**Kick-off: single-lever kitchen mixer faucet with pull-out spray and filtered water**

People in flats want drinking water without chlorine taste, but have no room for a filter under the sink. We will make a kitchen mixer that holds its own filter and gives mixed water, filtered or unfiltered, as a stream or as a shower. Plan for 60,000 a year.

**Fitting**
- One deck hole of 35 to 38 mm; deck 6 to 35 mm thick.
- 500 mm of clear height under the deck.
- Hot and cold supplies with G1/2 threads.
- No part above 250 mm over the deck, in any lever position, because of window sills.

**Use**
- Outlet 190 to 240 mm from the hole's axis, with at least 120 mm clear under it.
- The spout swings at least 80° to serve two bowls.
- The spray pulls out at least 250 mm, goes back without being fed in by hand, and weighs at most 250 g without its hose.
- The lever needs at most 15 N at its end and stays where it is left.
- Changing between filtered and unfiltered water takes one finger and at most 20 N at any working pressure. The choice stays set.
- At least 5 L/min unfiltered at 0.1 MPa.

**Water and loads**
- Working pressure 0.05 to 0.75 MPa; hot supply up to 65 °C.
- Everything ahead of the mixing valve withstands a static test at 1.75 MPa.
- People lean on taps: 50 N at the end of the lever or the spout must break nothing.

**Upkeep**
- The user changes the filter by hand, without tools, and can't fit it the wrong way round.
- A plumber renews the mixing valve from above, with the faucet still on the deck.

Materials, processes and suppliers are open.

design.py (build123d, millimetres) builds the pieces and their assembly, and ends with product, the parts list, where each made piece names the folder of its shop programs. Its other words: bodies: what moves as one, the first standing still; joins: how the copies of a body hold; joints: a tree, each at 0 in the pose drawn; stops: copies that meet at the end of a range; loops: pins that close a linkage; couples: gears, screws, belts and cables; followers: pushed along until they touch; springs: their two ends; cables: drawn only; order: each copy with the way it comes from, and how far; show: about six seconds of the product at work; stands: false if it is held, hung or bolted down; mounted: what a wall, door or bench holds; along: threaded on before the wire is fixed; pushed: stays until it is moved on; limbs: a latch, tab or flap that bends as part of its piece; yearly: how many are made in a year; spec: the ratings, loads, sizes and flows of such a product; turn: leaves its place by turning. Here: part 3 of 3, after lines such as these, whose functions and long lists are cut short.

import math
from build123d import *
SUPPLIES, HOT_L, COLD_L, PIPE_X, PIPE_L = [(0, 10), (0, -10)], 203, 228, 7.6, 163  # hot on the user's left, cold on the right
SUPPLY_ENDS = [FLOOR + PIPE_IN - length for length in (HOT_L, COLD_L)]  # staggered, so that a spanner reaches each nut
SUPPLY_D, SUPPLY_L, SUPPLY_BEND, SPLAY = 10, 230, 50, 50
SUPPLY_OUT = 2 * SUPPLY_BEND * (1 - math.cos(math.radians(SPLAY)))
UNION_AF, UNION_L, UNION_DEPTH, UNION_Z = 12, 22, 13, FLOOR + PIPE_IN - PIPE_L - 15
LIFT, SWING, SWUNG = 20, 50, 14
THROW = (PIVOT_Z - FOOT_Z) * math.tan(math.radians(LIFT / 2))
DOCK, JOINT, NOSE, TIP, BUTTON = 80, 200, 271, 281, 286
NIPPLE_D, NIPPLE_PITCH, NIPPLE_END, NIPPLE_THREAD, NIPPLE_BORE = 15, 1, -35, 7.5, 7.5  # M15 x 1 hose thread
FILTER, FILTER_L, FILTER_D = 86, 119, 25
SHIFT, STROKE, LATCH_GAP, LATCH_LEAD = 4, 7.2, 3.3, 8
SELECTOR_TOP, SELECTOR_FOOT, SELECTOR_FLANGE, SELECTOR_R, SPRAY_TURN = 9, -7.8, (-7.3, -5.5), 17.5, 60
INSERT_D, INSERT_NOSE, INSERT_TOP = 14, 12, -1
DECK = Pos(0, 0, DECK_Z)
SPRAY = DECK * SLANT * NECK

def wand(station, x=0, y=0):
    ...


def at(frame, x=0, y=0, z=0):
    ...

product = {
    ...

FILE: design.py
    "spec": {
        "mates": [["Supply hose-1", "G1/2"], ["Supply hose-2", "G1/2"]],
        "loads": [{"in": "Body-1", "bar": 17.5}, {"in": "Grip-1", "bar": 7.5}, {"in": "Valve body-1", "bar": 7.5}, {"on": "Head shell-1", "newtons": 65},
                  {"joint": "lift", "newtons": 75}, {"joint": "swing", "newton_metres": 6}, {"joint": "swivel", "newton_metres": 11},
                  {"joint": "press", "newtons": 100}, {"joint": "spray", "newton_metres": 1.1}],
        "work": [{"drive": "lift", "by": "finger", "out": "disc", "travel": 2 * THROW, "newtons": 45}],
        "flows": [
            *[{"of": "water", "bar": 7.5, "in": at(DECK, x, y + math.copysign(SUPPLY_OUT, y), z - SUPPLY_L + 20), "out": at(DECK, PIPE_X, 0, UNION_Z + 25),
               "open": {"lift": LIFT, "swing": -SWUNG - math.copysign(SWING, y)}, "shut": {"lift": 0}, "bore": 3} for (x, y), z in zip(SUPPLIES, SUPPLY_ENDS)],
            {"of": "water", "bar": 7.5, "in": at(wand(DOCK + NIPPLE_END + 4)), "out": at(SPRAY, z=INSERT_TOP - 1), "open": {"press": 0}, "shut": {"press": SHIFT + 0.1}, "bore": 2},
            {"of": "water", "bar": 7.5, "in": at(wand(FILTER + 20)), "out": at(SPRAY, z=INSERT_TOP - 1), "open": {"press": SHIFT + 0.1}, "shut": {"press": 0}, "bore": 2},
            {"of": "water", "bar": 7.5, "in": at(wand(DOCK + NIPPLE_END + 4)), "out": at(SPRAY, -11, 0, SELECTOR_FOOT), "open": {"spray": SPRAY_TURN}, "shut": {"spray": 0}, "bore": 2},
        ],
    },
    "stands": False,
    "mounted": ["Base ring-1", "Deck gasket-1", "Deck washer-1"],  # the deck that they clamp is left out
}
